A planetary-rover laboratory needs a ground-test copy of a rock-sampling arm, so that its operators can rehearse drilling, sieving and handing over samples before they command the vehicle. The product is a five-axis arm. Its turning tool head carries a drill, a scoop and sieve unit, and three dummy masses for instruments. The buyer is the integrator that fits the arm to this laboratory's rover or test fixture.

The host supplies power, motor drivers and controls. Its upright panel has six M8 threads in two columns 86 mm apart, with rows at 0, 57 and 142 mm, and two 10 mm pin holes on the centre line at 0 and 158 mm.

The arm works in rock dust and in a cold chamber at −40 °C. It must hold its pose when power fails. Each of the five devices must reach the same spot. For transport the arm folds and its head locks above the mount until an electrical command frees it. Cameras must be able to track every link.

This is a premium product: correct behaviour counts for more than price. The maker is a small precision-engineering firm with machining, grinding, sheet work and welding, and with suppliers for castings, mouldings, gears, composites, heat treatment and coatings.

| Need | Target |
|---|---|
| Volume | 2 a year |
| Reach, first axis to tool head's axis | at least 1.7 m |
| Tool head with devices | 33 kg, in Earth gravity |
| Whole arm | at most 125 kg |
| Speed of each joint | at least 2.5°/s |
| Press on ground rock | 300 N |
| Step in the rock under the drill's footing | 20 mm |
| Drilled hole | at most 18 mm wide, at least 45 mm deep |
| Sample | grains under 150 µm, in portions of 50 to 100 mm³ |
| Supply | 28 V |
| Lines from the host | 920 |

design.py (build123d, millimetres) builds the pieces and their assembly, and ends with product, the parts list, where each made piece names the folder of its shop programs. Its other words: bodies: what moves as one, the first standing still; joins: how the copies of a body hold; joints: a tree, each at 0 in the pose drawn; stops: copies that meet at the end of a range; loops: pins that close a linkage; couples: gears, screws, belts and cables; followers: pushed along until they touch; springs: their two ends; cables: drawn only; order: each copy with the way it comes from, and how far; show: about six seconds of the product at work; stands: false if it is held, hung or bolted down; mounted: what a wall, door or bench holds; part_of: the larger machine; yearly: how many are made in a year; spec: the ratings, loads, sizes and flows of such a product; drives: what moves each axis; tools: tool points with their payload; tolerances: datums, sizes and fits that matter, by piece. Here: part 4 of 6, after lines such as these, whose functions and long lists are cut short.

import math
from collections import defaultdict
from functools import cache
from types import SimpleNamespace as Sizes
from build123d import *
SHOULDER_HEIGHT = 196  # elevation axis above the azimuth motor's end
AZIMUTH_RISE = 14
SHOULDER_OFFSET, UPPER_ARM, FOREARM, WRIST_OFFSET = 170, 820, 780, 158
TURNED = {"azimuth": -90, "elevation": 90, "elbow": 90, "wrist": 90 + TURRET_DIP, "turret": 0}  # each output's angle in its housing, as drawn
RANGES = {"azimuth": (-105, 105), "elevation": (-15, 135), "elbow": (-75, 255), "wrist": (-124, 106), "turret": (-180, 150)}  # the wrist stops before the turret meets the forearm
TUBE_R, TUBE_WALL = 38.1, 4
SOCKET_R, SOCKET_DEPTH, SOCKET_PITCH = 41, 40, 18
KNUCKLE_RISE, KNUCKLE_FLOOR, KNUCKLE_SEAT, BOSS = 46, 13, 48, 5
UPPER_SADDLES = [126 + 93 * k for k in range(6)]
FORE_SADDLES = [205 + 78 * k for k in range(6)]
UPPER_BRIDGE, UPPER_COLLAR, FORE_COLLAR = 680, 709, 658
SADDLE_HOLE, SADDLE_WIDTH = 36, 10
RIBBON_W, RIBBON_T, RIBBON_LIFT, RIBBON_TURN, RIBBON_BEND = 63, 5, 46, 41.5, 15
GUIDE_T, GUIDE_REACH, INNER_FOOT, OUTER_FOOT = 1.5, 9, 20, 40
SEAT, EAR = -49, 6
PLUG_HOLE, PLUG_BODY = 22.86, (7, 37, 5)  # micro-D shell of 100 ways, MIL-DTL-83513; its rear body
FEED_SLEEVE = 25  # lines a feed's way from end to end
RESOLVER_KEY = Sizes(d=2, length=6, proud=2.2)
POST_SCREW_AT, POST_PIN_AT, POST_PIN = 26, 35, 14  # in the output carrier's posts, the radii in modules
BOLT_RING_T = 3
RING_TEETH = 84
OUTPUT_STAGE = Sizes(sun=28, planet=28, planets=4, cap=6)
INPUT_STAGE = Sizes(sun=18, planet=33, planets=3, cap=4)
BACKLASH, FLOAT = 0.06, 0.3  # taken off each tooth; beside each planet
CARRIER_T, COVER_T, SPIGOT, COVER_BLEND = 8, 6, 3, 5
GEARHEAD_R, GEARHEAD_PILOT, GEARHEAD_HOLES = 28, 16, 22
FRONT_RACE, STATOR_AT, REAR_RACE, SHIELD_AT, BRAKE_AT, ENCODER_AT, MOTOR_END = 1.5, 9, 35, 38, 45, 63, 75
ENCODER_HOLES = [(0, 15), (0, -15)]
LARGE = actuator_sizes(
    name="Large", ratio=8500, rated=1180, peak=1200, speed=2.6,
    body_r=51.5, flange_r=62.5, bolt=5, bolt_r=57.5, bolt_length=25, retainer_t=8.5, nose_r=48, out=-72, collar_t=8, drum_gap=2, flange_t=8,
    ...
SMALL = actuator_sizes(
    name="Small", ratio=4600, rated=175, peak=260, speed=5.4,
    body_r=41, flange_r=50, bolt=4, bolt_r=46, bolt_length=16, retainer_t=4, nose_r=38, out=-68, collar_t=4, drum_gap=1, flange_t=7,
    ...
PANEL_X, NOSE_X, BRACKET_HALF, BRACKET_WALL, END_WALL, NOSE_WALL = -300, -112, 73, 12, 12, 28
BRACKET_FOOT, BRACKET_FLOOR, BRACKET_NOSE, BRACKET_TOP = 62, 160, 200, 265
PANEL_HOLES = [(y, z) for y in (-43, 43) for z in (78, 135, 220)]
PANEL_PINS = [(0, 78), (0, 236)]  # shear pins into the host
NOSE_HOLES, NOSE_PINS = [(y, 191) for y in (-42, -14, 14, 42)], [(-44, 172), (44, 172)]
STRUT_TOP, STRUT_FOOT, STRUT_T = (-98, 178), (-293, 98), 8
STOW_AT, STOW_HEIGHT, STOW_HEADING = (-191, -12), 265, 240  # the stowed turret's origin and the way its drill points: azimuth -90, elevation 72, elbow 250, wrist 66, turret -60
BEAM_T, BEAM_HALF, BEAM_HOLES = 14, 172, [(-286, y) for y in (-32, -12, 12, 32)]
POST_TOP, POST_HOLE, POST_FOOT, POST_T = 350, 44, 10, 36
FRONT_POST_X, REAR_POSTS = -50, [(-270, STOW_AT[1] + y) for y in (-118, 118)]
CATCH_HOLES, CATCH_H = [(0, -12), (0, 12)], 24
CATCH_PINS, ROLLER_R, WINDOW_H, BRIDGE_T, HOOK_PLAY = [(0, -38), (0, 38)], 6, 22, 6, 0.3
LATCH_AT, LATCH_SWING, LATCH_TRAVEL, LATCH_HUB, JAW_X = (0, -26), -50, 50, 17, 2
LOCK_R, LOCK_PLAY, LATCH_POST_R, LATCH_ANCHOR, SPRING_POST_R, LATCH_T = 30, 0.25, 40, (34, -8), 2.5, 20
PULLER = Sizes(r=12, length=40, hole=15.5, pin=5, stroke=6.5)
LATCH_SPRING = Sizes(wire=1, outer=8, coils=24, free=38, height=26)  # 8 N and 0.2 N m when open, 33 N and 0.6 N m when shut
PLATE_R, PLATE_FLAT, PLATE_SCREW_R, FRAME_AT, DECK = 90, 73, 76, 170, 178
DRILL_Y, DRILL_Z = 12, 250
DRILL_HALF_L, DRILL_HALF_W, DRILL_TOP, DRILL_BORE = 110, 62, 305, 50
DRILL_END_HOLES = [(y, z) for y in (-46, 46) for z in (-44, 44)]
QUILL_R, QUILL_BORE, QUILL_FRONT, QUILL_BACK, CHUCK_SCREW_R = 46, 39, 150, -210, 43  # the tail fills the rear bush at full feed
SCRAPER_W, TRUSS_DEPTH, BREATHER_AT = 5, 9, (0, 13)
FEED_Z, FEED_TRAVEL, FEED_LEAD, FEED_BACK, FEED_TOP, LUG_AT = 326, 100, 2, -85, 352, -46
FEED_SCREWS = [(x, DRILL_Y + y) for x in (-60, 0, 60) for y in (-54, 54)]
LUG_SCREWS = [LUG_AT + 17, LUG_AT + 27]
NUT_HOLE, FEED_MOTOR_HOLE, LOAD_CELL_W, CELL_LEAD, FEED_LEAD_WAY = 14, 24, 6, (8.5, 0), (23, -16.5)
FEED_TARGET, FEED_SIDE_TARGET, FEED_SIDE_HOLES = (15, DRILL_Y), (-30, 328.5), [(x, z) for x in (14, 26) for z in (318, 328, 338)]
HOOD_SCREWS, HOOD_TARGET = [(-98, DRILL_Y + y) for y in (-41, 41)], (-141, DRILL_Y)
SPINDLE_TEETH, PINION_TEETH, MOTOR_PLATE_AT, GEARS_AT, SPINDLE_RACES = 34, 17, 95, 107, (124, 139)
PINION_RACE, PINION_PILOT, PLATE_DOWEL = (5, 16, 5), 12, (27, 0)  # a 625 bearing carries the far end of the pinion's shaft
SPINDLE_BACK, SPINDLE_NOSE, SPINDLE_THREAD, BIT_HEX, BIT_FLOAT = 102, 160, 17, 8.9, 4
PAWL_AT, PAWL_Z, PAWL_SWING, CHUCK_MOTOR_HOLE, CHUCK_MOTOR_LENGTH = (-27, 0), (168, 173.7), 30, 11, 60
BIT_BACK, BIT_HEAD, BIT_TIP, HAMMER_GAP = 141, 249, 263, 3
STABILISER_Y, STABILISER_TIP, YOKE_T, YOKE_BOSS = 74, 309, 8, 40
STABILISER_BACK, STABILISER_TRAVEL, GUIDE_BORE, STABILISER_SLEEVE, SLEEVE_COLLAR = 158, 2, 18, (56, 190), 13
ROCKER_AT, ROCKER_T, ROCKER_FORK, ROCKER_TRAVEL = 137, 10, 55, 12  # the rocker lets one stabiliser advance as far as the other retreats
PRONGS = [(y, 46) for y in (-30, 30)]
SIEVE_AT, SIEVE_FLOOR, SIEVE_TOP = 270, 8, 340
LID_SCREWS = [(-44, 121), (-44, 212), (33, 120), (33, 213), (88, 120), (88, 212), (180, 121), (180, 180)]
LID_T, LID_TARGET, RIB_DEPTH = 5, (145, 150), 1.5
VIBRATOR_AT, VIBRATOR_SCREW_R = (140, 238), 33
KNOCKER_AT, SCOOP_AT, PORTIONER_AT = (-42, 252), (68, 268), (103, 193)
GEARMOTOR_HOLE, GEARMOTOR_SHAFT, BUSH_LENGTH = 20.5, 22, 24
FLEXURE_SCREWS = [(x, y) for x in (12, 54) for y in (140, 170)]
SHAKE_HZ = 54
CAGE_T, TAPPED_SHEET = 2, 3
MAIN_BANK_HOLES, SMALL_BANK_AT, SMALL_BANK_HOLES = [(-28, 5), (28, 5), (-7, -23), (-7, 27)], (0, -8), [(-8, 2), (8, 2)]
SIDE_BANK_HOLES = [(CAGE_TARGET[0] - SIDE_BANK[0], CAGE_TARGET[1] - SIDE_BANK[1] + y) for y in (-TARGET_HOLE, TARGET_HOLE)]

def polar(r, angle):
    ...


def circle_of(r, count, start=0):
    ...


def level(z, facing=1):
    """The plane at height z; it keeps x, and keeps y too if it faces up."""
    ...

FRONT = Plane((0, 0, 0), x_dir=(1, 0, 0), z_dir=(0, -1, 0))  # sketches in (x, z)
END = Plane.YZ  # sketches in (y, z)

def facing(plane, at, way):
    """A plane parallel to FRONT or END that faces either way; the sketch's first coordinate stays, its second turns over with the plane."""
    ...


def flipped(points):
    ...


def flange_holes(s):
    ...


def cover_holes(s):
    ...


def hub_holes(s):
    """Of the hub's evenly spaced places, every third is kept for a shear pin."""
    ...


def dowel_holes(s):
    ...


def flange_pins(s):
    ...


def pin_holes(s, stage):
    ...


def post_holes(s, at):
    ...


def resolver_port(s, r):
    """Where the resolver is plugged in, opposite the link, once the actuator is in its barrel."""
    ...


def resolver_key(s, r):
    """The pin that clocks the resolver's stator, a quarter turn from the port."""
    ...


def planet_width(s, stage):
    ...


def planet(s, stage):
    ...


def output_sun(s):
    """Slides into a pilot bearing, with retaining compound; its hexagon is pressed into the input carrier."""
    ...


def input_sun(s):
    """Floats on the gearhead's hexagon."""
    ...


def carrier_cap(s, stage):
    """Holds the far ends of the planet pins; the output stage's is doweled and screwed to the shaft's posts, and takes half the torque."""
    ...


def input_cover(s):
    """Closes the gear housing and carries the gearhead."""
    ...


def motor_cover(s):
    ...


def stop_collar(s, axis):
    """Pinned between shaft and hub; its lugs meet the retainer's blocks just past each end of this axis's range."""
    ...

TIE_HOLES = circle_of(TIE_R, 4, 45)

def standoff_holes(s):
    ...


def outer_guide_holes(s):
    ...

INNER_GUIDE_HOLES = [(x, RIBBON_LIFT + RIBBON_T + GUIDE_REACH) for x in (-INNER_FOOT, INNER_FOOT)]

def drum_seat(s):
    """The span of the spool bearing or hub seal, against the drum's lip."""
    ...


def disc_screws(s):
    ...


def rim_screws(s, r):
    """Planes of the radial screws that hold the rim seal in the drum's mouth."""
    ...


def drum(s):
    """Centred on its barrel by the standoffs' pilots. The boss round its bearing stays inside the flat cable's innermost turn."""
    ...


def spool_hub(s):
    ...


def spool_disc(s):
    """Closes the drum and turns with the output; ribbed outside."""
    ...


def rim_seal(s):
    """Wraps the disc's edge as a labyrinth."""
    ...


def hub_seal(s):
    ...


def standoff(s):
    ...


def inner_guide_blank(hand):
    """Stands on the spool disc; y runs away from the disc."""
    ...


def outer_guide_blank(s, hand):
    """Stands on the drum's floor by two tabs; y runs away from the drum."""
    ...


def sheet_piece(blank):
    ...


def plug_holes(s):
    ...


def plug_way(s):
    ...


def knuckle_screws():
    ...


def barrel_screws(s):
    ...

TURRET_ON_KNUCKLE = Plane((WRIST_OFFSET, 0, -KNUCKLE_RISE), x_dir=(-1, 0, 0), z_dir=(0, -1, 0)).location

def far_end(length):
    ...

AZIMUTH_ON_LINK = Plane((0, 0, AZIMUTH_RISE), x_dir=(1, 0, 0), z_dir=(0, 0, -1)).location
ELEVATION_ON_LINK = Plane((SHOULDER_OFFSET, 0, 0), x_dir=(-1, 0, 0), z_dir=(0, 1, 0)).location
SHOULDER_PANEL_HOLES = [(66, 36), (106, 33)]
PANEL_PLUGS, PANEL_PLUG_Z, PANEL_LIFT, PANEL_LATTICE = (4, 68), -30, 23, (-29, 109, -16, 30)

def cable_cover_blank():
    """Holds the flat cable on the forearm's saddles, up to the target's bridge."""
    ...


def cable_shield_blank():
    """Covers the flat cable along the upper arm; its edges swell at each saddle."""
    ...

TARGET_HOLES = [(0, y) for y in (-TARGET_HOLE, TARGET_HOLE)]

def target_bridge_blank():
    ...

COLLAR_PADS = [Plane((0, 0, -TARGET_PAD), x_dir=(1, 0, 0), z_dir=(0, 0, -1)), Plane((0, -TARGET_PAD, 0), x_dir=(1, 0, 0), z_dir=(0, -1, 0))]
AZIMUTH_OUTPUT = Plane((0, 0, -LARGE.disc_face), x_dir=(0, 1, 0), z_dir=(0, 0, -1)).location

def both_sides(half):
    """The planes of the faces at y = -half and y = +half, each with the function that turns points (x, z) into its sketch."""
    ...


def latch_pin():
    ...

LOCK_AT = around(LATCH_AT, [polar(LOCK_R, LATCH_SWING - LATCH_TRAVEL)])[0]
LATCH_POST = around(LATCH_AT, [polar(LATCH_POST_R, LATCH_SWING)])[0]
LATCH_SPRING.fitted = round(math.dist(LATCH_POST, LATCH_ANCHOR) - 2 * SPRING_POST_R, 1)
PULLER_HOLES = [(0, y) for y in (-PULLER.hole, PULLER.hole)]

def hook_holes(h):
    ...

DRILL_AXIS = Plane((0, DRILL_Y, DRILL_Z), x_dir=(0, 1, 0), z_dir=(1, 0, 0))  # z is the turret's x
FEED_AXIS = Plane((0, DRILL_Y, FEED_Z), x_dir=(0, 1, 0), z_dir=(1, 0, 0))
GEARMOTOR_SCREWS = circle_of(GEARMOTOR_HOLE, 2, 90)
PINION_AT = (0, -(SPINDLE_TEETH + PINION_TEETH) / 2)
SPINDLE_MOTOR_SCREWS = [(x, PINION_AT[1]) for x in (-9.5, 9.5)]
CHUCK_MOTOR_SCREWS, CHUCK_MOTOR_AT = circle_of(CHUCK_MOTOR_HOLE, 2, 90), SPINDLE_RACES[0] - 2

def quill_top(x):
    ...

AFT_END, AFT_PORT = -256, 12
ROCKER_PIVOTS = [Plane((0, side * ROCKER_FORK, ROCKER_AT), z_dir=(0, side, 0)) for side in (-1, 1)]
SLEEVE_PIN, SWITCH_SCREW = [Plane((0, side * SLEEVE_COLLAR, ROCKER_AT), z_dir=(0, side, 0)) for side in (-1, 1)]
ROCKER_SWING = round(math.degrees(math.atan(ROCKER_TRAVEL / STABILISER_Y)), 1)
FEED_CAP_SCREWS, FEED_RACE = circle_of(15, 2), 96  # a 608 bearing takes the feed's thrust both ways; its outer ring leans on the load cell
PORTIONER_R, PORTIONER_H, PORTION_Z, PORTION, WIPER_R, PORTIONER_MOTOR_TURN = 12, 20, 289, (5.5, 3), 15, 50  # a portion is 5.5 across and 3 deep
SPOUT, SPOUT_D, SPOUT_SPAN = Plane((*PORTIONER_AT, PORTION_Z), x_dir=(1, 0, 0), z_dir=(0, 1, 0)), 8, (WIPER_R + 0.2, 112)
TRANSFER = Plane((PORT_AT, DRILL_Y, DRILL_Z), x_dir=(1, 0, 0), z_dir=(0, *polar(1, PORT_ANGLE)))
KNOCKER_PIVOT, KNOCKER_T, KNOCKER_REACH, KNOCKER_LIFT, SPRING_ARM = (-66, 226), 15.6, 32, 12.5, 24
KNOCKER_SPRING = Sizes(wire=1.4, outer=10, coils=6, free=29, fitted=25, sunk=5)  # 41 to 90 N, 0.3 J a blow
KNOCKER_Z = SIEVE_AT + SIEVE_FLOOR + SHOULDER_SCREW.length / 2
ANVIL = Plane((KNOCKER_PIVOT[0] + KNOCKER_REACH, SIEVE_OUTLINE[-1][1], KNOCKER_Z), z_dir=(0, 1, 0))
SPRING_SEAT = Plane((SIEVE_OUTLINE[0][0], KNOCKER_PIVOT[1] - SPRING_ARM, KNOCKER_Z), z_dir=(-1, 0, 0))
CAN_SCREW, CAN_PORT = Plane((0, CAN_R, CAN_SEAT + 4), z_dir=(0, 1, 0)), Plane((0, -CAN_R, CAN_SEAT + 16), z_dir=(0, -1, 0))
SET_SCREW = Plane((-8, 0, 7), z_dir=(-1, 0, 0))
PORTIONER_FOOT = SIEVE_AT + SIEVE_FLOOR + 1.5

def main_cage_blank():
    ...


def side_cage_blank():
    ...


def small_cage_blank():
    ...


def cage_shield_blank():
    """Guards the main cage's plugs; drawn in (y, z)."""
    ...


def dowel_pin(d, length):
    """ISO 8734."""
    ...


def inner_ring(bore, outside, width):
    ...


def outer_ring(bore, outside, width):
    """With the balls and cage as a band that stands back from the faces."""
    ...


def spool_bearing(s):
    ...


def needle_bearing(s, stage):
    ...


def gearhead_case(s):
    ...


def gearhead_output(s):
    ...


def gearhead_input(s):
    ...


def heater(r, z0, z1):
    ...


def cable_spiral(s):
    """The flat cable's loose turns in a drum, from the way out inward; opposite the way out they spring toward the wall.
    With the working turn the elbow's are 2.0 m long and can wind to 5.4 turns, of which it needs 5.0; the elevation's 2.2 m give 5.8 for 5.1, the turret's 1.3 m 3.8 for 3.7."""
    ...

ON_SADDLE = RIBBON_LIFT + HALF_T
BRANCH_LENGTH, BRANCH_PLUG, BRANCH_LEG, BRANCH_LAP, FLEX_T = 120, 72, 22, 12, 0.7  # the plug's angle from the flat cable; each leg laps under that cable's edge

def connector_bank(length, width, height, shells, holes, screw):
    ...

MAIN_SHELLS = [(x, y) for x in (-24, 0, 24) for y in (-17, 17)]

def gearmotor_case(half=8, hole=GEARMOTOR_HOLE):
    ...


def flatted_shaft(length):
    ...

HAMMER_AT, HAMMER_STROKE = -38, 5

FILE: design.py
def make_small_output_sun():
    return output_sun(SMALL)


def make_small_input_needle_bearing():
    return needle_bearing(SMALL, INPUT_STAGE)


def make_small_input_planet():
    return planet(SMALL, INPUT_STAGE)


def make_small_input_cap():
    return carrier_cap(SMALL, INPUT_STAGE)


def make_small_input_sun():
    return input_sun(SMALL)


def make_small_gearhead_case():
    return gearhead_case(SMALL)


def make_small_gearhead_output():
    return gearhead_output(SMALL)


def make_small_gearhead_input():
    return gearhead_input(SMALL)


def make_small_input_cover():
    return input_cover(SMALL)


def make_small_motor_cover():
    return motor_cover(SMALL)


def make_small_gearbox_heater():
    return heater(SMALL.tail_r, SMALL.barrel_top + 2, SMALL.back - 1)


def make_wrist_stop_collar():
    return stop_collar(SMALL, "wrist")


def make_small_standoff():
    return standoff(SMALL)


def make_small_drum():
    return drum(SMALL)


def make_small_spool_hub():
    return spool_hub(SMALL)


def make_small_hub_seal():
    return hub_seal(SMALL)


def make_small_cable_spiral():
    return cable_spiral(SMALL)


def make_small_spool_disc():
    return spool_disc(SMALL)


def make_small_rim_seal():
    return rim_seal(SMALL)


def make_cable_cover():
    return sheet_piece(cable_cover_blank())


def make_target_bridge():
    return sheet_piece(target_bridge_blank())


def make_small_outer_guide():
    return sheet_piece(outer_guide_blank(SMALL, -1))


def make_cable_shield():
    return sheet_piece(cable_shield_blank())


def make_mirrored_inner_guide():
    return sheet_piece(inner_guide_blank(-1))


def make_turret_stop_collar():
    return stop_collar(SMALL, "turret")


def make_small_spool_bearing_outer():
    return outer_ring(*spool_bearing(SMALL))


def make_small_spool_bearing_inner():
    return inner_ring(*spool_bearing(SMALL))

def make_main_cage():
    return sheet_piece(main_cage_blank())


def make_side_cage():
    return sheet_piece(side_cage_blank())


def make_cage_shield():
    return sheet_piece(cage_shield_blank())


def make_small_cage():
    return sheet_piece(small_cage_blank())


def make_small_connector_bank():
    return connector_bank(30, 88, 32, [(0, -24), (0, 24)], SMALL_BANK_HOLES, 3)


def make_main_connector_bank():
    return connector_bank(76, 70, 34, MAIN_SHELLS, MAIN_BANK_HOLES, 4)


def make_side_connector_bank():
    return connector_bank(28, 60, 56, [(0, -17), (0, 17)], SIDE_BANK_HOLES, 3)


def make_guard_prong():
    return dowel_pin(8, 120)


def make_spindle_bearing_outer():
    return outer_ring(20, 32, 7)


def make_spindle_bearing_inner():
    return inner_ring(20, 32, 7)


def make_pinion_bearing_outer():
    return outer_ring(*PINION_RACE)


def make_pinion_bearing_inner():
    return inner_ring(*PINION_RACE)


def make_feed_bearing_outer():
    return outer_ring(8, 22, 7)


def make_feed_bearing_inner():
    return inner_ring(8, 22, 7)


def make_gearmotor_case():
    return gearmotor_case()


def make_gearmotor_shaft():
    return flatted_shaft(GEARMOTOR_SHAFT)


def make_feed_gearmotor_case():
    return gearmotor_case(12, FEED_MOTOR_HOLE)


def make_feed_gearmotor_shaft():
    return flatted_shaft(GEARMOTOR_SHAFT)


def make_heated_gearmotor_case():
    return gearmotor_case()


def make_heated_gearmotor_shaft():
    return flatted_shaft(GEARMOTOR_SHAFT)


def make_vibrator_shaft():
    return flatted_shaft(32)


def make_vibrator_heater():
    return heater(29, 20, 40)


# ================================================================ where each copy stands, on which body, and in which order it goes in
PLACES, BODIES, BRANCHES, JOINS, ORDER = defaultdict(list), defaultdict(list), defaultdict(list), [], []
JOINTS, COUPLES, DRIVES, STOPS, LOOPS, FOLLOWERS, SPRINGS = [], [], [], [], [], [], []
HERE, UP, DOWN = Location(), (0, 0, 1), (0, 0, -1)


def point(frame, *p):
    return [round(v, 2) for v in (frame * Pos(*p)).position]


def heading(frame, *way):
    return [round(v, 5) for v in (frame * Pos(*way)).position - frame.position]


def spots(points, z=0):
    return [Pos(*p, z) for p in points]


def join(kind, pieces, *onto):
    JOINS.extend([piece, other, kind] for piece in pieces for other in onto)


class Bench:
    """Places copies in one frame and on one body, and notes each step of the assembly."""

    def __init__(self, frame, body, steps=None):
        self.frame, self.body, self.steps = frame, body, [] if steps is None else steps

    def at(self, place=HERE, body=None):
        return Bench(self.frame * place, body or self.body, self.steps)

    def fit(self, piece, *places):
        names = []
        for place in places or [HERE]:
            PLACES[piece].append(self.frame * place)
            names.append(f"{piece}-{len(PLACES[piece])}")
        BODIES[self.body] += names
        return names

    def step(self, names, way=None, travel=60):
        self.steps.append({"put": names, **({"from": heading(self.frame, *way), "travel": travel} if way else {})})
        return names

    def put(self, piece, way=None, travel=60, places=()):
        return self.step(self.fit(piece, *places), way, travel)

    def wind(self, piece, *places):
        self.steps.append({"put": (names := self.fit(piece, *places)), "in_place": "wound"})
        return names

    def thread(self, piece):
        """A length of flat cable is threaded through the spools' slots, and bent to its run."""
        self.steps.append({"put": (names := self.fit(piece)), "in_place": "threaded"})
        return names

    def screw(self, kind, d, length, plane, points=((0, 0),)):
        """Every screw is set with thread-locking compound."""
        return self.at(plane.location).put(f"{kind} screw M{d}x{length}", UP, length + 4, spots(points))

    def unit(self, fixed, moving, body, way, travel, place=HERE):
        """A bought unit whose moving part belongs to another body."""
        return self.step(self.fit(fixed, place) + self.at(body=body).fit(moving, place), way, travel)

    def take(self, bench, name, way, travel):
        ORDER.append({"group": name, "steps": bench.steps})
        self.step(["@" + name], way, travel)

    def hinge(self, name, on, centre=(0, 0, 0), way=UP, kind="hinge", **more):
        JOINTS.append({"name": name, "type": kind, "on": on, "moves": self.body, "at": point(self.frame, *centre), "axis": heading(self.frame, *way), **more})


def frame(origin, x, z):
    return Plane(origin, x_dir=x, z_dir=z).location


def turn(angle):
    return Rot(0, 0, angle)


def axis_sizes(name, **given):
    return Sizes(name=name, turned=TURNED[name], **given)


# ---------------------------------------------------------------- the five axes
BASE, SHOULDER = Pos(0, 0, SHOULDER_HEIGHT + AZIMUTH_RISE), Pos(0, 0, SHOULDER_HEIGHT)
ELBOW_HEIGHT = SHOULDER_HEIGHT + UPPER_ARM
FORE = frame((SHOULDER_OFFSET, 0, ELBOW_HEIGHT), (1, 0, 0), (0, 1, 0))
UPPER = frame((SHOULDER_OFFSET, LARGE.link_plane, SHOULDER_HEIGHT), UP, (0, 1, 0))
WRIST = FORE * far_end(FOREARM) * turn(TURNED["wrist"]) * Pos(0, 0, SMALL.disc_face)
TURRET = WRIST * TURRET_ON_KNUCKLE * frame((0, 0, 0), (0, 1, 0), DOWN)

# frame: the housing's, x toward its link. exit, entry: where the flat cable leaves the drum and the disc.
AZIMUTH = axis_sizes(name="azimuth", size=LARGE, frame=SHOULDER * AZIMUTH_ON_LINK, housing="shoulder", output="base", outward=False, exit=-90, entry=0)
ELEVATION = axis_sizes(name="elevation", size=LARGE, frame=SHOULDER * ELEVATION_ON_LINK, housing="shoulder", output="upper arm", outward=True, exit=0, entry=180)
ELBOW = axis_sizes(name="elbow", size=LARGE, frame=FORE, housing="forearm", output="upper arm", outward=False, exit=0, entry=0)
WRIST_AXIS = axis_sizes(name="wrist", size=SMALL, frame=FORE * far_end(FOREARM), housing="forearm", output="wrist", outward=True, exit=180, entry=0)
TURRET_AXIS = axis_sizes(name="turret", size=SMALL, frame=WRIST * TURRET_ON_KNUCKLE, housing="wrist", output="turret", outward=True, exit=-90, entry=0)
AXES = [AZIMUTH, ELEVATION, ELBOW, WRIST_AXIS, TURRET_AXIS]
BODIES["base"] = []


def sun_angle(stage, carrier):
    return ((stage.sun + RING_TEETH) * carrier + 180 * (stage.planet - 1)) / stage.sun % 360


def planets(bench, a, stage, kind, angle, face, pin_length, carrier, drive, ring):
    """Pins, needle bearings, planets and cap of one stage, on a carrier that stands at this angle."""
    s, width, out = a.size, planet_width(a.size, stage), []
    top = face + width + 2 * FLOAT + stage.cap
    pins = bench.put(f"Hardened pin {s.pin}x{pin_length}", UP, 60, spots(pin_holes(s, stage), top - pin_length))
    for k, centre in enumerate(pin_holes(s, stage)):
        name, direction = f"{a.name} {kind} planet {k + 1}", angle + 360 * k / stage.planets
        wheel = bench.at(Pos(*centre, face + FLOAT) * turn(direction * (1 - RING_TEETH / stage.planet) - angle), name)
        wheel.hinge(name, bench.body, (0, 0, width / 2))
        needles = wheel.put(f"{s.name} {kind} needle bearing", UP, 50)
        out += wheel.put(f"{s.name} {kind} planet", UP, 50)
        join("press", needles, out[-1])
        COUPLES.append({"follows": name, "drive": drive, "ratio": -RING_TEETH / stage.planet, "between": [out[-1], ring], "planet": True})
    if stage is OUTPUT_STAGE:
        pins = pins + bench.put(f"Hardened pin {s.post_pin}x{POST_PIN}", UP, 20, spots(post_holes(s, POST_PIN_AT), top - POST_PIN))
    join("press", pins, carrier, *bench.put(f"{s.name} {kind} cap", UP, 20, [Pos(0, 0, top - stage.cap)]))
    if stage is OUTPUT_STAGE:
        bench.screw("Flat", s.post_screw, 12, level(top), post_holes(s, POST_SCREW_AT))
    return out


def motor_and_gearhead(a, angle):
    """Input cover, gearhead, motor, brake and encoder, built as one."""
    s, sun, rotor = a.size, f"{a.name} input sun", f"{a.name} rotor"
    b, face = Bench(a.frame, a.housing), Pos(0, 0, a.size.gearhead_at)
    a.gearhead = b.step(b.fit(f"{s.name} gearhead case", face) + b.at(body=sun).fit(f"{s.name} gearhead output", face * turn(angle)) + b.at(body=rotor).fit(f"{s.name} gearhead input", face))
    b.put(f"{s.name} input cover", DOWN, 40)
    b.screw("Cap", 4, 10, level(s.back - SPIGOT + 4.5, -1), circle_of(GEARHEAD_HOLES, 4))
    m = b.at(Pos(0, 0, s.motor_at))
    housing = m.put("Motor housing", UP, 20)
    stator = m.put("Motor stator", UP, 50)
    join("glue", stator, *housing)
    join("glue", m.put("Motor heater", UP, 50), *housing)
    r = Bench(m.frame, rotor)
    r.hinge(rotor, a.housing, (0, 0, 20))
    shaft = r.put("Rotor shaft")
    magnets = r.put("Motor rotor", UP, 80)
    join("glue", magnets, *shaft)
    races = [r.at(body=a.housing).unit("Motor bearing outer", "Motor bearing inner", rotor, way, 50, Pos(0, 0, z)) for way, z in ((DOWN, FRONT_RACE), (UP, REAR_RACE))]
    join("press", [inner for _, inner in races], *shaft)
    m.take(r, f"{a.name} rotor", UP, 70)
    join("glue", a.gearhead[2:], *shaft)  # retaining compound on the flat
    join("glue", races[0][:1], *housing)  # the front bearing locates the rotor; the rear one floats on its wave washer
    m.put("Motor wave washer", UP, 40, [Pos(0, 0, REAR_RACE + 5)])
    m.put("Motor shield", UP, 50)
    m.unit("Brake body", "Brake disc", rotor, UP, 40)
    m.screw("Cap", 3, 55, level(BRAKE_AT + 3), TIE_HOLES)
    join("glue", m.unit("Encoder body", "Encoder wheel", rotor, UP, 20)[1:], *shaft)
    m.screw("Cap", 2.5, 12, level(ENCODER_AT + 9), ENCODER_HOLES)
    DRIVES.append({"joint": a.name, "by": stator + magnets, "rated": s.rated, "peak": s.peak, "speed": s.speed, "brake": True})
    return b


def actuator(a):
    s, carrier, sun = a.size, f"{a.name} carrier", f"{a.name} input sun"
    b = Bench(a.frame, a.housing)
    a.ring = b.put(f"{s.name} ring housing")[0]
    Bench(a.frame, a.output if a.outward else a.housing).hinge(a.name, a.housing if a.outward else a.output, (0, 0, sum(s.resolver) / 2), UP if a.outward else DOWN, range=list(RANGES[a.name]))

    o = Bench(a.frame * turn(a.turned), a.output)
    a.shaft = o.put(f"{s.name} output shaft")[0]
    pilot = o.unit("Pilot bearing outer", "Pilot bearing inner", carrier, UP, 20, Pos(0, 0, s.plate_face - 5))
    slow = planets(o, a, OUTPUT_STAGE, "output", a.turned, s.plate_face, s.pin_lengths[0], a.shaft, a.name, a.ring)
    join("press", pilot[:1], a.shaft)

    def bearings(start):
        for k in reversed(range(s.rows)):
            outer, inner = b.unit(f"{s.name} output bearing outer", f"{s.name} output bearing inner", a.output, DOWN, 80, Pos(0, 0, start + k * s.race_w))
            join("press", [outer], a.ring)
            join("press", [inner], a.shaft)

    bearings(s.resolver[1])
    b.take(o, f"{a.name} output stage", UP, 160)
    join("press", b.at(resolver_key(s, s.race_r - RESOLVER_KEY.proud).location).put(f"Hardened pin {RESOLVER_KEY.d}x{RESOLVER_KEY.length}", UP, 12), a.ring)
    join("glue", b.unit(f"{s.name} resolver stator", f"{s.name} resolver rotor", a.output, DOWN, 80)[1:], a.shaft)  # in plain view, its keyway over the pin
    bearings(s.race_front)
    b.at(turn(a.turned), a.output).put(f"{s.name} preload nut", DOWN, 40)  # set with thread-locking compound
    front = Bench(a.frame, a.housing)
    holder = front.put("Elevation retainer" if a is ELEVATION else f"{s.name} retainer")
    join("press", front.put(f"{s.name} lip seal", UP, 20), *holder)
    b.take(front, f"{a.name} retainer", DOWN, 40)
    join("glue", b.wind(f"{s.name} gearbox heater"), a.ring)

    angle = sun_angle(OUTPUT_STAGE, a.turned)
    c = Bench(a.frame * turn(angle), carrier)
    c.hinge(carrier, a.housing, (0, 0, s.plate_face - 2.5))
    plate = c.put(f"{s.name} input carrier")[0]
    wheel = c.put(f"{s.name} output sun", DOWN, 20)[0]
    join("press", [plate], wheel)
    join("glue", pilot[1:], wheel)
    COUPLES.append({"follows": carrier, "drive": a.name, "ratio": 1 + RING_TEETH / OUTPUT_STAGE.sun, "between": [wheel, slow[0]], "planet": True})
    fast = planets(c, a, INPUT_STAGE, "input", angle, s.carrier_at + CARRIER_T, s.pin_lengths[1], plate, carrier, a.ring)
    b.take(c, f"{a.name} input stage", UP, 90)

    angle = sun_angle(INPUT_STAGE, angle)
    pinion = b.at(turn(angle), sun)
    pinion.hinge(sun, a.housing, (0, 0, s.gearhead_at))
    COUPLES.append({"follows": sun, "drive": carrier, "ratio": 1 + RING_TEETH / INPUT_STAGE.sun, "between": pinion.put(f"{s.name} input sun", UP, 30) + fast[:1], "planet": True})
    b.take(motor_and_gearhead(a, angle), f"{a.name} drive", UP, 40)
    COUPLES.append({"follows": f"{a.name} rotor", "drive": sun, "ratio": gearhead_ratio(s), "between": a.gearhead[:0:-1], "unit": True})
    a.cover = b.put(f"{s.name} motor cover", UP, 160)[0]
    b.screw("Cap", s.cover_screw, s.cover_screw_length, level(s.gearhead_at + 3), cover_holes(s))
    return b


def gearhead_ratio(s):
    return round(s.ratio / (1 + RING_TEETH / OUTPUT_STAGE.sun) / (1 + RING_TEETH / INPUT_STAGE.sun))


def joint(link, a, barrel):
    """Bolts an actuator into its barrel, and adds the stops and the cable spool."""
    s, b = a.size, Bench(a.frame, a.housing, link.steps)
    join("press", b.put(f"Hardened pin {s.bolt}x{s.flange_pin}", DOWN, 20, spots(flange_pins(s), SEAT + s.flange_t - 0.5 - s.flange_pin)), barrel)
    b.take(actuator(a), f"{a.name} actuator", DOWN, 270)
    b.screw("Cap", s.bolt, s.bolt_length, level(s.retainer_face, -1), flange_holes(s))
    join("press", sleeve := b.at(resolver_port(s, s.body_r).location).put("Resolver grommet", UP, 10), barrel)
    join("press", b.at(resolver_port(s, s.race_r).location).put("Resolver plug", UP, 25), *sleeve)
    o = b.at(turn(a.turned), a.output)
    join("press", o.put(f"Hardened pin {s.dowel}x{s.collar_t + 16}", DOWN, 20, spots(dowel_holes(s), s.hub_at - 8)), a.shaft)
    o.put(f"{a.name.capitalize()} stop collar", DOWN, 30)
    d = b.at(turn(a.exit))
    d.put(f"{s.name} standoff", DOWN, 40, spots(standoff_holes(s)))
    a.drum = d.put(f"{s.name} drum", DOWN, 30)[0]
    d.screw("Cap", 4, s.standoff_screw, level(SEAT + s.flange_t), standoff_holes(s))
    if a in (AZIMUTH, TURRET_AXIS):
        rings = b.unit(f"{s.name} spool bearing outer", f"{s.name} spool bearing inner", a.output, DOWN, 90, Pos(0, 0, drum_seat(s)[0]))
    else:
        rings = b.put(f"{s.name} hub seal", DOWN, 90)
    a.hub = o.put(f"{s.name} spool hub", DOWN, 100)[0]
    join("glue", rings[:1], a.drum)  # retaining compound of the grade that can be taken apart
    join("glue", rings[1:], a.hub)
    join("press", o.put(f"Hardened pin {s.dowel}x16", DOWN, 20, spots(dowel_holes(s), s.disc_face - 8)), a.hub)
    a.spiral = d.wind(f"{s.name} cable spiral")[0]


def close_spool(link, a):
    """Disc and seal are screwed on once the spiral's outer end is spliced. Its inner end, the tail, stands out through the disc."""
    s, b = a.size, Bench(a.frame, a.housing, link.steps)
    lid, hand = b.at(turn(a.turned + a.entry) * Pos(0, 0, s.disc_face), a.output), -1 if a.entry else 1
    if a is not TURRET_AXIS:
        a.tail = lid.wind("Spool tail", frame((0, ON_SADDLE, 0), (hand, 0, 0), (0, hand, 0)))[0]
    lid.put(f"{s.name} spool disc", DOWN, 90)
    lid.screw("Flat", 3, 8, level(0, -1), disc_screws(s))
    rim = b.at(turn(a.exit))
    rim.put(f"{s.name} rim seal", DOWN, 90)
    for plane in rim_screws(s, s.drum_r):
        rim.screw("Button", 3, 6, plane)


def hub_bolts(bench, a):
    """Class 10.9. A large hub's eight press its faces with 95 MPa, nearly twice what 1200 N m of tilt takes off."""
    s, b, seat = a.size, Bench(a.frame * turn(a.turned), a.output, bench.steps), a.size.disc_face - KNUCKLE_FLOOR
    if s is LARGE:
        seat -= BOLT_RING_T
        b.put("Bolt ring", DOWN, 90, [Pos(0, 0, seat)])
    b.screw("Cap", s.hub_bolt, s.hub_bolt_length, level(seat, -1), hub_holes(s))


def inner_guide(bench, a):
    b, outside = Bench(a.frame * turn(a.turned + a.entry) * Pos(0, 0, a.size.disc_face), a.output, bench.steps), RIBBON_LIFT + RIBBON_T
    guide = b.put("Mirrored inner guide" if a.entry else "Inner guide", DOWN, 30, [frame((0, outside, 0), (1, 0, 0), (0, 1, 0))])
    b.screw("Button", 3, 5, level(-GUIDE_T, -1), flipped(INNER_GUIDE_HOLES))
    return guide


def outer_guide(bench, a):
    s = a.size
    b = Bench(a.frame * turn(a.exit) * Pos(0, 0, s.drum_face), a.housing, bench.steps)
    guide = b.put(f"{s.name} outer guide", (0, 1, 0), 40, [frame((0, s.exit_r + RIBBON_T + GUIDE_T, 0), (1, 0, 0), (0, -1, 0))])
    b.screw("Button", 3, 5, level(GUIDE_T), outer_guide_holes(s))
    return guide


def joint_plug(bench, a, barrel):
    way = Bench(a.frame * plug_way(a.size).offset(1 - FEED_SLEEVE).location, a.housing, bench.steps)
    join("press", way.put("Feed grommet", UP, FEED_SLEEVE + 5), barrel)
    b = Bench(a.frame * Pos(plug_holes(a.size)[0][0], 0, SOCKET_R), a.housing, bench.steps)
    b.put("Joint plug", UP, 20)
    b.screw("Cap", 3, 6, level(2), [(0, y) for _, y in plug_holes(a.size)])


def radial_screws(bench, planes):
    for plane in planes:
        bench.screw("Button", 4, 8, plane)


# ---------------------------------------------------------------- the links
def over_cable(x, lift=0):
    return Plane((x, RIBBON_LIFT + RIBBON_T + lift, 0), x_dir=(1, 0, 0), z_dir=(0, 1, 0))


def saddle_screws(bench, xs, thickness, length):
    bench.screw("Button", 3, length, over_cable(0, thickness), [(x, y) for x in xs for y in (-SADDLE_HOLE, SADDLE_HOLE)])


def target(bench, plane):
    b = bench.at(plane.location)
    b.put("Sighting target", UP, 15)
    b.screw("Button", 3, 5, level(2), TARGET_HOLES)


def target_bridge(bench, x):
    bench.put("Target bridge", (0, 1, 0), 20, [over_cable(x).location])
    saddle_screws(bench, [x], 4, 8)
    target(bench, over_cable(x, 4))


def branch(bench, piece, x, tube, plug=True):
    b = bench.at(Pos(x, 0, 0))
    flex = b.wind(piece)
    join("glue", flex, tube)
    BRANCHES[b.body] += flex
    if plug:
        seat = Plane((0, *polar(TUBE_R + FLEX_T, BRANCH_PLUG)), x_dir=(1, 0, 0), z_dir=(0, *polar(1, BRANCH_PLUG)))
        join("solder", b.at(seat.location).put("Inline plug", UP, 15), *flex)


def shoulder_group():
    b = Bench(SHOULDER, "shoulder")
    link = b.put("Shoulder link")[0]
    joint(b, AZIMUTH, link)
    joint(b, ELEVATION, link)
    join("solder", b.thread("Shoulder cable"), AZIMUTH.spiral, ELEVATION.spiral)
    close_spool(b, AZIMUTH)
    close_spool(b, ELEVATION)
    outer_guide(b, ELEVATION)
    side = b.at(facing(FRONT, -LARGE.neck_half, -1).location)
    side.put("Panel spacer", UP, 30, spots(flipped(SHOULDER_PANEL_HOLES)))
    face = b.at(FRONT.offset(-LARGE.neck_half - PANEL_LIFT - TAPPED_SHEET).location)
    lattice = Bench(face.frame, "shoulder")
    plate = lattice.put("Connector panel")
    join("glue", fan := lattice.put("Panel flex", UP, 10, [Pos(0, 0, TAPPED_SHEET)]), *plate)
    face.take(lattice, "connector panel", DOWN, 30)
    face.screw("Cap", 4, 30, level(0, -1), flipped(SHOULDER_PANEL_HOLES))
    for x in PANEL_PLUGS:
        plug = face.at(level(0, -1).location * Pos(x, -PANEL_PLUG_Z, 0) * turn(90))
        join("solder", plug.put("Joint plug", UP, 20), *fan)
        plug.screw("Cap", 3, 5, level(2), [(0, -PLUG_HOLE), (0, PLUG_HOLE)])
    return b


UPPER_DRESS = UPPER * Rot(180, 0, 0)


def upper_arm_group():
    b = Bench(UPPER, "upper arm")
    tube = b.put("Upper arm tube")[0]
    collar = b.at(Pos(UPPER_COLLAR, 0, 0) * turn(180))
    join("glue", collar.put("Target collar", (-1, 0, 0), 110), tube)
    for end in (HERE, far_end(UPPER_ARM)):
        k = b.at(end * Pos(0, 0, KNUCKLE_RISE))
        join("glue", k.put("Upper arm knuckle", (-1, 0, 0), 50), tube)
        radial_screws(k, knuckle_screws())
    for plane in COLLAR_PADS:
        target(collar, plane)
    d = Bench(UPPER_DRESS, "upper arm", b.steps)
    join("glue", d.put("Cable saddle", (0, 1, 0), 40, [Pos(x, 0, 0) for x in UPPER_SADDLES + [UPPER_BRIDGE]]), tube)
    branch(d, "Flex branch", 408, tube)
    branch(d, "Flex tab", 312, tube)
    branch(d, "Short flex branch", UPPER_SADDLES[0] + 4, tube)
    return b


def dress_upper_arm(bench):
    d = Bench(UPPER_DRESS, "upper arm", bench.steps)
    join("solder", cable := d.thread("Upper arm cable"), ELEVATION.tail, ELBOW.tail, *BRANCHES["upper arm"])
    d.put("Cable shield", (0, 1, 0), 20, [over_cable(0).location])
    saddle_screws(d, UPPER_SADDLES, GUIDE_T, 6)
    target_bridge(d, UPPER_BRIDGE)
    join("glue", inner_guide(d, ELEVATION) + inner_guide(d, ELBOW), *cable)  # taped


def forearm_group():
    b = Bench(FORE, "forearm")
    tube = b.put("Forearm tube")[0]
    collar = b.at(Pos(FORE_COLLAR, 0, 0))
    join("glue", collar.put("Target collar", (1, 0, 0), 110), tube)
    for a in (ELBOW, WRIST_AXIS):
        end = Bench(a.frame, "forearm", b.steps)
        a.barrel = end.put(f"{a.size.name} barrel fitting", (-1, 0, 0), 50)[0]
        join("glue", [a.barrel], tube)
        radial_screws(end, barrel_screws(a.size))
    for plane in COLLAR_PADS:
        target(collar, plane)
    join("glue", b.put("Cable saddle", (0, 1, 0), 40, [Pos(x, 0, 0) for x in FORE_SADDLES]), tube)
    for piece, k in (("Flex branch", 0), ("Flex branch", 3), ("Short flex branch", 5)):
        branch(b, piece, FORE_SADDLES[k], tube)
    branch(b.at(turn(180) * Rot(180, 0, 0)), "Flex band", -FORE_SADDLES[0] + 22, tube, plug=False)
    for a in (ELBOW, WRIST_AXIS):
        joint(b, a, a.barrel)
        joint_plug(b, a, a.barrel)
    join("solder", b.thread("Forearm cable"), ELBOW.spiral, WRIST_AXIS.spiral, *BRANCHES["forearm"])
    close_spool(b, ELBOW)
    close_spool(b, WRIST_AXIS)
    b.put("Cable cover", (0, 1, 0), 20, [over_cable(0).location])
    saddle_screws(b, FORE_SADDLES[:-1], GUIDE_T, 6)
    target_bridge(b, FORE_SADDLES[-1])
    outer_guide(b, ELBOW)
    outer_guide(b, WRIST_AXIS)
    return b


def wrist_group():
    b = Bench(WRIST, "wrist")
    knuckle_copy = b.put("Wrist knuckle")[0]
    end = b.at(TURRET_ON_KNUCKLE)
    join("glue", barrel := end.put("Small barrel fitting", (-1, 0, 0), 50), knuckle_copy)
    radial_screws(end, barrel_screws(SMALL))
    joint(b, TURRET_AXIS, *barrel)
    joint_plug(b, TURRET_AXIS, *barrel)
    return b


def base(b):
    bracket = b.put("Shoulder bracket")
    join("press", b.at(END.offset(NOSE_X).location).put("Hardened pin 10x24", UP, 20, spots(NOSE_PINS, -12)), *bracket)
    join("press", b.at(END.offset(PANEL_X).location).put("Hardened pin 10x24", DOWN, 20, spots(PANEL_PINS, -END_WALL)), *bracket)
    for z, length in sorted({(z, 40 if z > BRACKET_FLOOR else 25) for _, z in PANEL_HOLES}):
        b.at(END.offset(PANEL_X + (28 if z > BRACKET_FLOOR else END_WALL)).location).put(f"Panel bolt M8x{length}", UP, length, spots([p for p in PANEL_HOLES if p[1] == z]))
    b.put("Azimuth output bracket", (1, 0, 0), 30, [AZIMUTH_OUTPUT])
    b.screw("Cap", 8, 40, facing(END, NOSE_X - NOSE_WALL, -1), flipped(NOSE_HOLES))
    slope = math.degrees(math.atan2(STRUT_TOP[1] - STRUT_FOOT[1], STRUT_TOP[0] - STRUT_FOOT[0]))
    for (plane, seen), way in zip(both_sides(BRACKET_HALF), (1, -1)):
        b.at(plane.location).put("Bipod strut", UP, 20, [Pos(*seen([STRUT_FOOT])[0]) * turn(way * slope)])
        b.screw("Cap", 6, 20, plane.offset(STRUT_T), seen([STRUT_FOOT, STRUT_TOP]))


def restraints(b):
    feet = [(0, y) for y in (-POST_HOLE, POST_HOLE)]
    b.put("Restraint beam", UP, 30, [Pos(0, 0, BRACKET_TOP)])
    b.screw("Cap", 6, 25, level(BRACKET_TOP + BEAM_T), BEAM_HOLES)
    for at in REAR_POSTS:
        foot = b.at(Pos(*at, BRACKET_TOP + BEAM_T))
        foot.put("Rear restraint post", UP, 30)
        foot.screw("Cap", 6, 20, level(POST_FOOT), feet)
        top = b.at(Pos(*at, POST_TOP))
        top.put("Restraint catch", UP, 30)
        top.screw("Cap", 5, 16, level(8), CATCH_HOLES)
        top.put("Catch roller", UP, 20, spots(CATCH_PINS, CATCH_H))
        top.put("Catch bridge", UP, 20, [Pos(0, 0, CATCH_H + WINDOW_H)])
        top.screw("Cap", 6, 40, level(CATCH_H + WINDOW_H + BRIDGE_T), CATCH_PINS)
    foot, top = b.at(Pos(FRONT_POST_X, 0, BRACKET_NOSE)), b.at(Pos(FRONT_POST_X, 0, POST_TOP))
    foot.put("Front restraint post", UP, 30)
    foot.screw("Cap", 6, 20, level(POST_FOOT), feet)
    block = top.put("Latch block", UP, 30)
    top.screw("Cap", 5, 16, level(8), CATCH_HOLES)
    join("press", pin := top.put("Hardened pin 4x16", UP, 20, spots(latch_pin(), CATCH_H - 8)), *block)
    pivot = top.at(Pos(*LATCH_AT, CATCH_H))
    arm = pivot.at(body="latch").put("Latch arm", UP, 40)
    pivot.put("Shoulder screw", UP, 35)
    pivot.at(body="latch").hinge("latch", "base", (0, 0, 8), range=[-LATCH_TRAVEL, 0])
    STOPS.extend({"joint": "latch", "at": at, "between": arm + pin} for at in (-LATCH_TRAVEL, 0))
    lock = top.at(Pos(*LOCK_AT))
    puller = lock.unit("Pin puller", "Puller pin", "latch pin", DOWN, 30)
    lock.screw("Cap", 3, 10, level(-3, -1), PULLER_HOLES)
    lock.at(body="latch pin").hinge("latch pin", "base", (0, 0, CATCH_H / 2), kind="slide", range=[0, PULLER.stroke], after={"latch": -LATCH_TRAVEL})
    DRIVES.append({"joint": "latch pin", "by": puller, "rated": 40, "peak": 60, "speed": 200})
    STOPS.extend({"joint": "latch pin", "at": at, "between": puller} for at in (0, PULLER.stroke))
    top.put("Long spring post", UP, 15, [Pos(*LATCH_ANCHOR, CATCH_H)])
    top.at(body="latch").put("Short spring post", UP, 15, [Pos(*LATCH_POST, CATCH_H + LATCH_T)])
    coil = top.at(Plane((*LATCH_ANCHOR, CATCH_H + LATCH_SPRING.height), z_dir=Vector(*LATCH_POST) - Vector(*LATCH_ANCHOR)).offset(SPRING_POST_R).location)
    spring = coil.put("Latch spring", heading(coil.frame.inverse(), *UP), 15)
    SPRINGS.append({"copy": spring[0], "from": ["base", point(coil.frame, 0, 0, 0)], "to": ["latch", point(coil.frame, 0, 0, LATCH_SPRING.fitted)]})


# ---------------------------------------------------------------- the turret
def quill_group():
    axis = TURRET * DRILL_AXIS.location
    b = Bench(axis, "quill")
    b.hinge("feed", "turret", kind="slide", range=[-0.3, FEED_TRAVEL])
    quill = b.put("Quill")[0]
    magnet, hammer = b.unit("Hammer magnet", "Hammer", "hammer", UP, 180)
    join("glue", [magnet], quill)
    b.at(body="hammer").hinge("hammer", "quill", (0, 0, HAMMER_AT + 35), kind="slide", range=[-HAMMER_STROKE, HAMMER_GAP])
    DRIVES.append({"joint": "hammer", "by": [magnet, hammer], "rated": 60, "peak": 150, "speed": 1400})

    m, motor_at = Bench(axis, "quill"), Pos(*PINION_AT, MOTOR_PLATE_AT)
    m.put("Spindle motor plate")
    motor = m.unit("Spindle gearmotor", "Spindle gearmotor shaft", "spindle pinion", DOWN, 40, motor_at)
    m.screw("Cap", 3, 10, level(MOTOR_PLATE_AT + 6), SPINDLE_MOTOR_SCREWS)
    wheel = m.at(Pos(*PINION_AT), "spindle pinion")
    wheel.hinge("spindle pinion", "quill", (0, 0, MOTOR_PLATE_AT - 5))
    pinion = wheel.put("Spindle pinion", UP, 20, [turn(90)])
    join("glue", pinion, motor[1])
    b.take(m, "spindle drive", UP, 130)

    t, c = Bench(axis, "spindle"), Bench(axis, "quill")
    t.hinge("spindle", "quill", (0, 0, sum(SPINDLE_RACES) / 2))
    spindle = t.put("Spindle")[0]
    bearing = lambda bench, z: bench.unit("Spindle bearing outer", "Spindle bearing inner", "spindle", DOWN, 50, Pos(0, 0, z))
    front = bearing(t.at(body="quill"), SPINDLE_RACES[1])
    t.put("Spindle spacer", DOWN, 45)
    housing = c.put("Spindle housing")[0]
    c.take(t, "spindle shaft", UP, 60)
    rear = bearing(c, SPINDLE_RACES[0])
    outboard = c.unit("Pinion bearing outer", "Pinion bearing inner", "spindle pinion", DOWN, 30, Pos(*PINION_AT, CHUCK_MOTOR_AT))
    gear = c.at(body="spindle").put("Spindle gear", DOWN, 30, [turn(-90 + 180 / SPINDLE_TEETH)])
    c.at(body="spindle").put("Spindle locknut", DOWN, 20)
    join("glue", [front[0], rear[0], outboard[0]], housing)
    join("glue", outboard[1:], motor[1])
    join("press", c.put("Hardened pin 6x36", DOWN, 40, [Pos(*PLATE_DOWEL, MOTOR_PLATE_AT + 1)]), housing)  # clocks the motor plate
    join("press", [front[1], rear[1]] + gear, spindle)
    k = c.at(Pos(*PAWL_AT, CHUCK_MOTOR_AT))
    chuck_motor = k.unit("Chuck gearmotor", "Chuck gearmotor shaft", "chuck", DOWN, 80)
    k.screw("Cap", 3, 8, level(-2.5, -1), CHUCK_MOTOR_SCREWS)
    k.at(body="chuck").hinge("chuck", "quill", range=[0, PAWL_SWING])
    c.put("Pawl spacer", UP, 35, [Pos(*PAWL_AT)])
    pawl = c.at(Pos(*PAWL_AT), "chuck").put("Chuck pawl", UP, 20)
    b.take(c, "spindle", UP, 100)
    nose = Bench(axis, "quill")
    chuck = nose.put("Chuck housing")
    join("glue", nose.put("Bit sleeve", UP, 40) + nose.put("Pawl backstop", DOWN, 50), *chuck)
    b.take(nose, "chuck", UP, 40)
    b.screw("Cap", 3, 20, level(QUILL_FRONT + 14), circle_of(CHUCK_SCREW_R, 12, 15))
    tip = Bench(axis, "bit")
    tip.hinge("bit", "spindle", (0, 0, SPINDLE_NOSE - 10), kind="slide", range=[0, BIT_FLOAT], holds_by="load")
    bit = tip.put("Drill bit")[0]
    join("solder", tip.put("Carbide insert", UP, 15), bit)  # silver-brazed by induction
    b.take(tip, "bit", UP, 120)  # with the pawl swung open
    DRIVES.append({"joint": "chuck", "by": chuck_motor, "rated": 0.3, "peak": 0.45, "speed": 60, "brake": True})
    STOPS.extend([{"joint": "bit", "at": 0, "between": [bit, spindle]}, {"joint": "bit", "at": BIT_FLOAT, "between": [bit] + pawl}])
    COUPLES.append({"follows": "spindle pinion", "drive": "spindle", "ratio": -SPINDLE_TEETH / PINION_TEETH, "between": pinion + gear})
    DRIVES.append({"joint": "spindle", "by": motor, "rated": 4, "peak": 8, "speed": 640})
    STOPS.extend([{"joint": "hammer", "at": HAMMER_GAP, "between": [hammer, bit]}, {"joint": "hammer", "at": -HAMMER_STROKE, "between": [hammer, magnet]}])
    return b


def stabilisers(d, yoke):
    ring = d.at(body="rocker")
    ring.put("Stabiliser rocker", UP, 110)
    ring.hinge("rocker", "turret", (0, 0, ROCKER_AT), (0, 1, 0), range=[-ROCKER_SWING, ROCKER_SWING], holds_by="load")
    for pivot in ROCKER_PIVOTS:
        join("press", d.at(pivot.offset(-6.5).location).put("Hardened pin 6x14", UP, 20), yoke)
    for k, side in enumerate((-1, 1), 1):
        name, seat = f"stabiliser {k}", d.at(Pos(side * STABILISER_Y, 0, 0), f"sleeve {k}")
        sleeve = seat.put("Stabiliser sleeve", UP, 100)[0]
        seat.hinge(seat.body, "turret", (0, 0, DRILL_HALF_L - YOKE_BOSS / 2), kind="slide")
        join("press", seat.at(SLEEVE_PIN.offset(-5.5).location).put("Hardened pin 5x16", UP, 25), sleeve)
        LOOPS.append({"between": ["rocker", seat.body], "type": "slot", "at": point(seat.frame, 0, -SLEEVE_COLLAR - 6, ROCKER_AT), "axis": heading(seat.frame, 0, 1, 0), "along": heading(seat.frame, 1, 0, 0)})
        switch, plunger = seat.unit("Contact switch", "Switch plunger", name, UP, 75)
        seat.screw("Set", 4, 6, SWITCH_SCREW)  # sets the trip point
        post = seat.at(body=name).put("Stabiliser", UP, 50)[0]
        seat.at(body=name).hinge(name, seat.body, (0, 0, STABILISER_BACK + 15), kind="slide", range=[-STABILISER_TRAVEL, 0], holds_by="load")  # the switch's own spring returns it
        STOPS.extend([{"joint": name, "at": -STABILISER_TRAVEL, "between": [post, sleeve]}, {"joint": name, "at": 0, "between": [plunger, switch]},
                      {"joint": "rocker", "at": side * ROCKER_SWING, "between": [sleeve, yoke]}])

def drill_group():
    b = Bench(TURRET, "turret")
    body, d, f = b.put("Drill body")[0], b.at(DRILL_AXIS.location), b.at(FEED_AXIS.location)
    bushes = [d.put("Quill bush", way, 40, [Pos(0, 0, z)])[0] for way, z in ((DOWN, -DRILL_HALF_L), (UP, DRILL_HALF_L - BUSH_LENGTH))]
    join("press", bushes, body)
    y = Bench(d.frame, "turret")
    yoke = y.put("Stabiliser yoke")[0]
    join("press", y.put("Quill scraper", DOWN, 50), yoke)
    d.take(y, "yoke", UP, 60)
    d.screw("Flat", 5, 16, level(DRILL_HALF_L + YOKE_T), DRILL_END_HOLES)
    join("press", d.put("Guard prong", UP, 30, spots(PRONGS, DRILL_HALF_L)), yoke)
    d.take(quill_group(), "quill", UP, 360)
    q = d.at(body="quill")
    lug = q.put("Feed lug", (0, 1, 0), 60)[0]
    for x in LUG_SCREWS:
        q.screw("Cap", 4, 14, quill_top(x).offset(8))
    b.put("Feed housing", UP, 60)
    b.screw("Cap", 4, 20, level(DRILL_TOP + 12), FEED_SCREWS)
    turning = f.at(body="feed screw")
    turning.hinge("feed screw", "turret", (0, 0, FEED_RACE + 3.5))
    screw, nut = turning.unit("Feed screw", "Feed nut", "quill", DOWN, 220)
    f.at(body="quill").screw("Cap", 3, 10, level(LUG_AT - 12, -1), circle_of(NUT_HOLE, 2))
    f.put("Feed load cell", UP, 30)
    join("press", f.unit("Feed bearing outer", "Feed bearing inner", "feed screw", UP, 30, Pos(0, 0, FEED_RACE))[1:], screw)
    turning.put("Feed locknut", UP, 20, [Pos(0, 0, FEED_RACE + 7)])
    f.put("Feed bearing cap", UP, 30)
    f.screw("Cap", 3, 10, level(DRILL_HALF_L + 3), FEED_CAP_SCREWS)
    stabilisers(d, yoke)
    back = f.at(Pos(0, 0, FEED_BACK))
    motor = back.step(back.fit("Feed gearmotor case", turn(90)) + back.at(body="feed screw").fit("Feed gearmotor shaft", turn(180)), DOWN, 40)
    back.screw("Cap", 3, 10, level(-3, -1), circle_of(FEED_MOTOR_HOLE, 2))
    hood = b.put("Feed motor hood", UP, 60)
    b.screw("Cap", 4, 12, level(DRILL_TOP + 4), HOOD_SCREWS)
    join("glue", b.put("Sighting target", UP, 15, [Pos(*HOOD_TARGET, FEED_TOP - 2)]), *hood)
    target(b, Plane((*FEED_TARGET, FEED_TOP)))
    target(b, Plane(FRONT.offset(DRILL_HALF_W - DRILL_Y).location * Pos(*FEED_SIDE_TARGET)))
    d.put("Aft housing", DOWN, 110)
    d.screw("Cap", 5, 12, level(-DRILL_HALF_L - 5, -1), DRILL_END_HOLES)
    d.put("Breather", DOWN, 12, [Pos(*BREATHER_AT) * level(AFT_END, -1).location])
    COUPLES.append({"follows": "feed screw", "drive": "feed", "ratio": 360 / FEED_LEAD, "between": [screw, nut], "unit": True})
    # 0.15 N m on a 2 mm lead at 90 % gives 420 N, and the stalled motor 700, which the thrust bearing bears. In drilling, the load cell holds the bit at 150 N, half the stabilisers' preload.
    DRIVES.append({"joint": "feed", "by": motor, "rated": 400, "peak": 650, "speed": 1, "brake": True})
    STOPS.extend([{"joint": "feed", "at": FEED_TRAVEL, "between": [lug, bushes[1]]}, {"joint": "feed", "at": -0.3, "between": [nut, screw]}])
    return b


def sieve_drive(b, name, at, angle, kind="Gearmotor", flange=0):
    """Screws a gearmotor under the sieve housing's floor, and gives its shaft."""
    m = b.at(Pos(*at, SIEVE_AT))
    motor = m.step(m.fit(f"{kind} case", turn(flange)) + m.at(body=name).fit(f"{kind} shaft", turn(angle)), DOWN, 40)
    m.at(turn(flange)).screw("Cap", 3, 10, level(-3, -1), GEARMOTOR_SCREWS)
    DRIVES.append({"joint": name, "by": motor, "rated": 4.5, "peak": 6.5, "speed": 180, "brake": True})
    return motor[1]


def sieve_tool(b, name, piece, at, angle, shaft, **more):
    """Puts a piece, with set screw and retaining compound, on a shaft that stands through the sieve housing's floor."""
    hub = Bench(b.frame * Pos(*at, SIEVE_AT + SIEVE_FLOOR + 0.5) * turn(angle), name)
    hub.hinge(name, "turret", (0, 0, -14), **more)
    join("glue", tool := hub.put(piece), shaft)
    hub.screw("Set", 3, 4, SET_SCREW.offset(-0.5))
    b.take(hub, name, UP, 70)
    return tool


def knocker(b, housing):
    join("press", anvil := b.at(ANVIL.location).put("Knocker anvil", UP, 15), housing)
    seat, lever = b.at(SPRING_SEAT.offset(-KNOCKER_SPRING.sunk).location), b.at(Pos(*KNOCKER_PIVOT, KNOCKER_Z), "knocker")
    spring = seat.put("Knocker spring", UP, 20)
    hammer = lever.put("Knocker", (-1, 0, 0), 60)
    lever.hinge("knocker", "turret", range=[0, KNOCKER_LIFT])
    b.put("Shoulder screw", UP, 35, [Pos(*KNOCKER_PIVOT, SIEVE_AT + SIEVE_FLOOR)])
    cam = sieve_tool(b, "knocker cam", "Knocker cam", KNOCKER_AT, 0, sieve_drive(b, "knocker cam", KNOCKER_AT, 0), way=DOWN)
    can = b.at(Pos(*KNOCKER_AT, SIEVE_AT))
    can.put("Knocker motor can", DOWN, 75)
    can.screw("Set", 4, 6, CAN_SCREW.offset(-1))
    SPRINGS.append({"copy": spring[0], "from": ["turret", point(seat.frame, 0, 0, 0)], "to": ["knocker", point(seat.frame, 0, 0, KNOCKER_SPRING.fitted)]})
    FOLLOWERS.append({"joint": "knocker", "between": hammer + cam, "toward": -1})
    STOPS.append({"joint": "knocker", "at": 0, "between": hammer + anvil})


def portioner(b, housing):
    shaft, drum = sieve_drive(b, "portioner", PORTIONER_AT, 180, flange=PORTIONER_MOTOR_TURN), b.at(Pos(*PORTIONER_AT, PORTIONER_FOOT), "portioner")
    join("glue", b.put("Portion wiper", UP, 70, [Pos(*PORTIONER_AT)]) + b.at(SPOUT.location).put("Portion spout", UP, 20), housing)
    join("glue", drum.put("Portioner", UP, 70), shaft)
    drum.hinge("portioner", "turret", range=[0, 180])


def sieve_group():
    b = Bench(TURRET, "turret")
    housing = b.put("Sieve housing")[0]
    b.put("Sieve flexure", DOWN, 30)
    b.screw("Cap", 5, 16, level(SIEVE_AT + SIEVE_FLOOR), FLEXURE_SCREWS)
    knocker(b, housing)
    sieve_tool(b, "scoop", "Scoop", SCOOP_AT, 180, sieve_drive(b, "scoop", SCOOP_AT, 180, "Heated gearmotor"), range=[-90, 0])
    v = b.at(Pos(*VIBRATOR_AT, SIEVE_AT))
    motor = v.unit("Vibrator motor", "Vibrator shaft", "vibrator", DOWN, 50)
    sieve_tool(b, "vibrator", "Eccentric mass", VIBRATOR_AT, 0, motor[1])
    can = v.put("Vibrator can", UP, 50, [Pos(0, 0, SIEVE_FLOOR)])
    v.screw("Cap", 3, 20, level(SIEVE_FLOOR + 4), circle_of(VIBRATOR_SCREW_R, 4, 45))
    join("glue", v.wind("Vibrator heater"), *can)
    DRIVES.append({"joint": "vibrator", "by": motor, "rated": 0.2, "peak": 0.6, "speed": 360 * SHAKE_HZ})  # under the flexure's resonance of 63 to 72 Hz; the driver trims it for 4 to 6 g
    portioner(b, housing)
    join("glue", b.put("Coarse sieve", UP, 70) + b.put("Fine sieve", UP, 70) + b.at(TRANSFER.location).put("Transfer tube", DOWN, 30), housing)
    b.put("Sieve lid", UP, 20, [Pos(0, 0, SIEVE_TOP)])
    b.screw("Button", 3, 10, level(SIEVE_TOP + LID_T), LID_SCREWS)
    target(b, Plane((*LID_TARGET, SIEVE_TOP + LID_T)))
    return b


def hook(b, h, nose):
    seat = b.at(turn(nose - STOW_HEADING))
    seat.put(h.name, DOWN, 20)
    seat.screw("Flat", 6, 20, level(DECK), hook_holes(h))
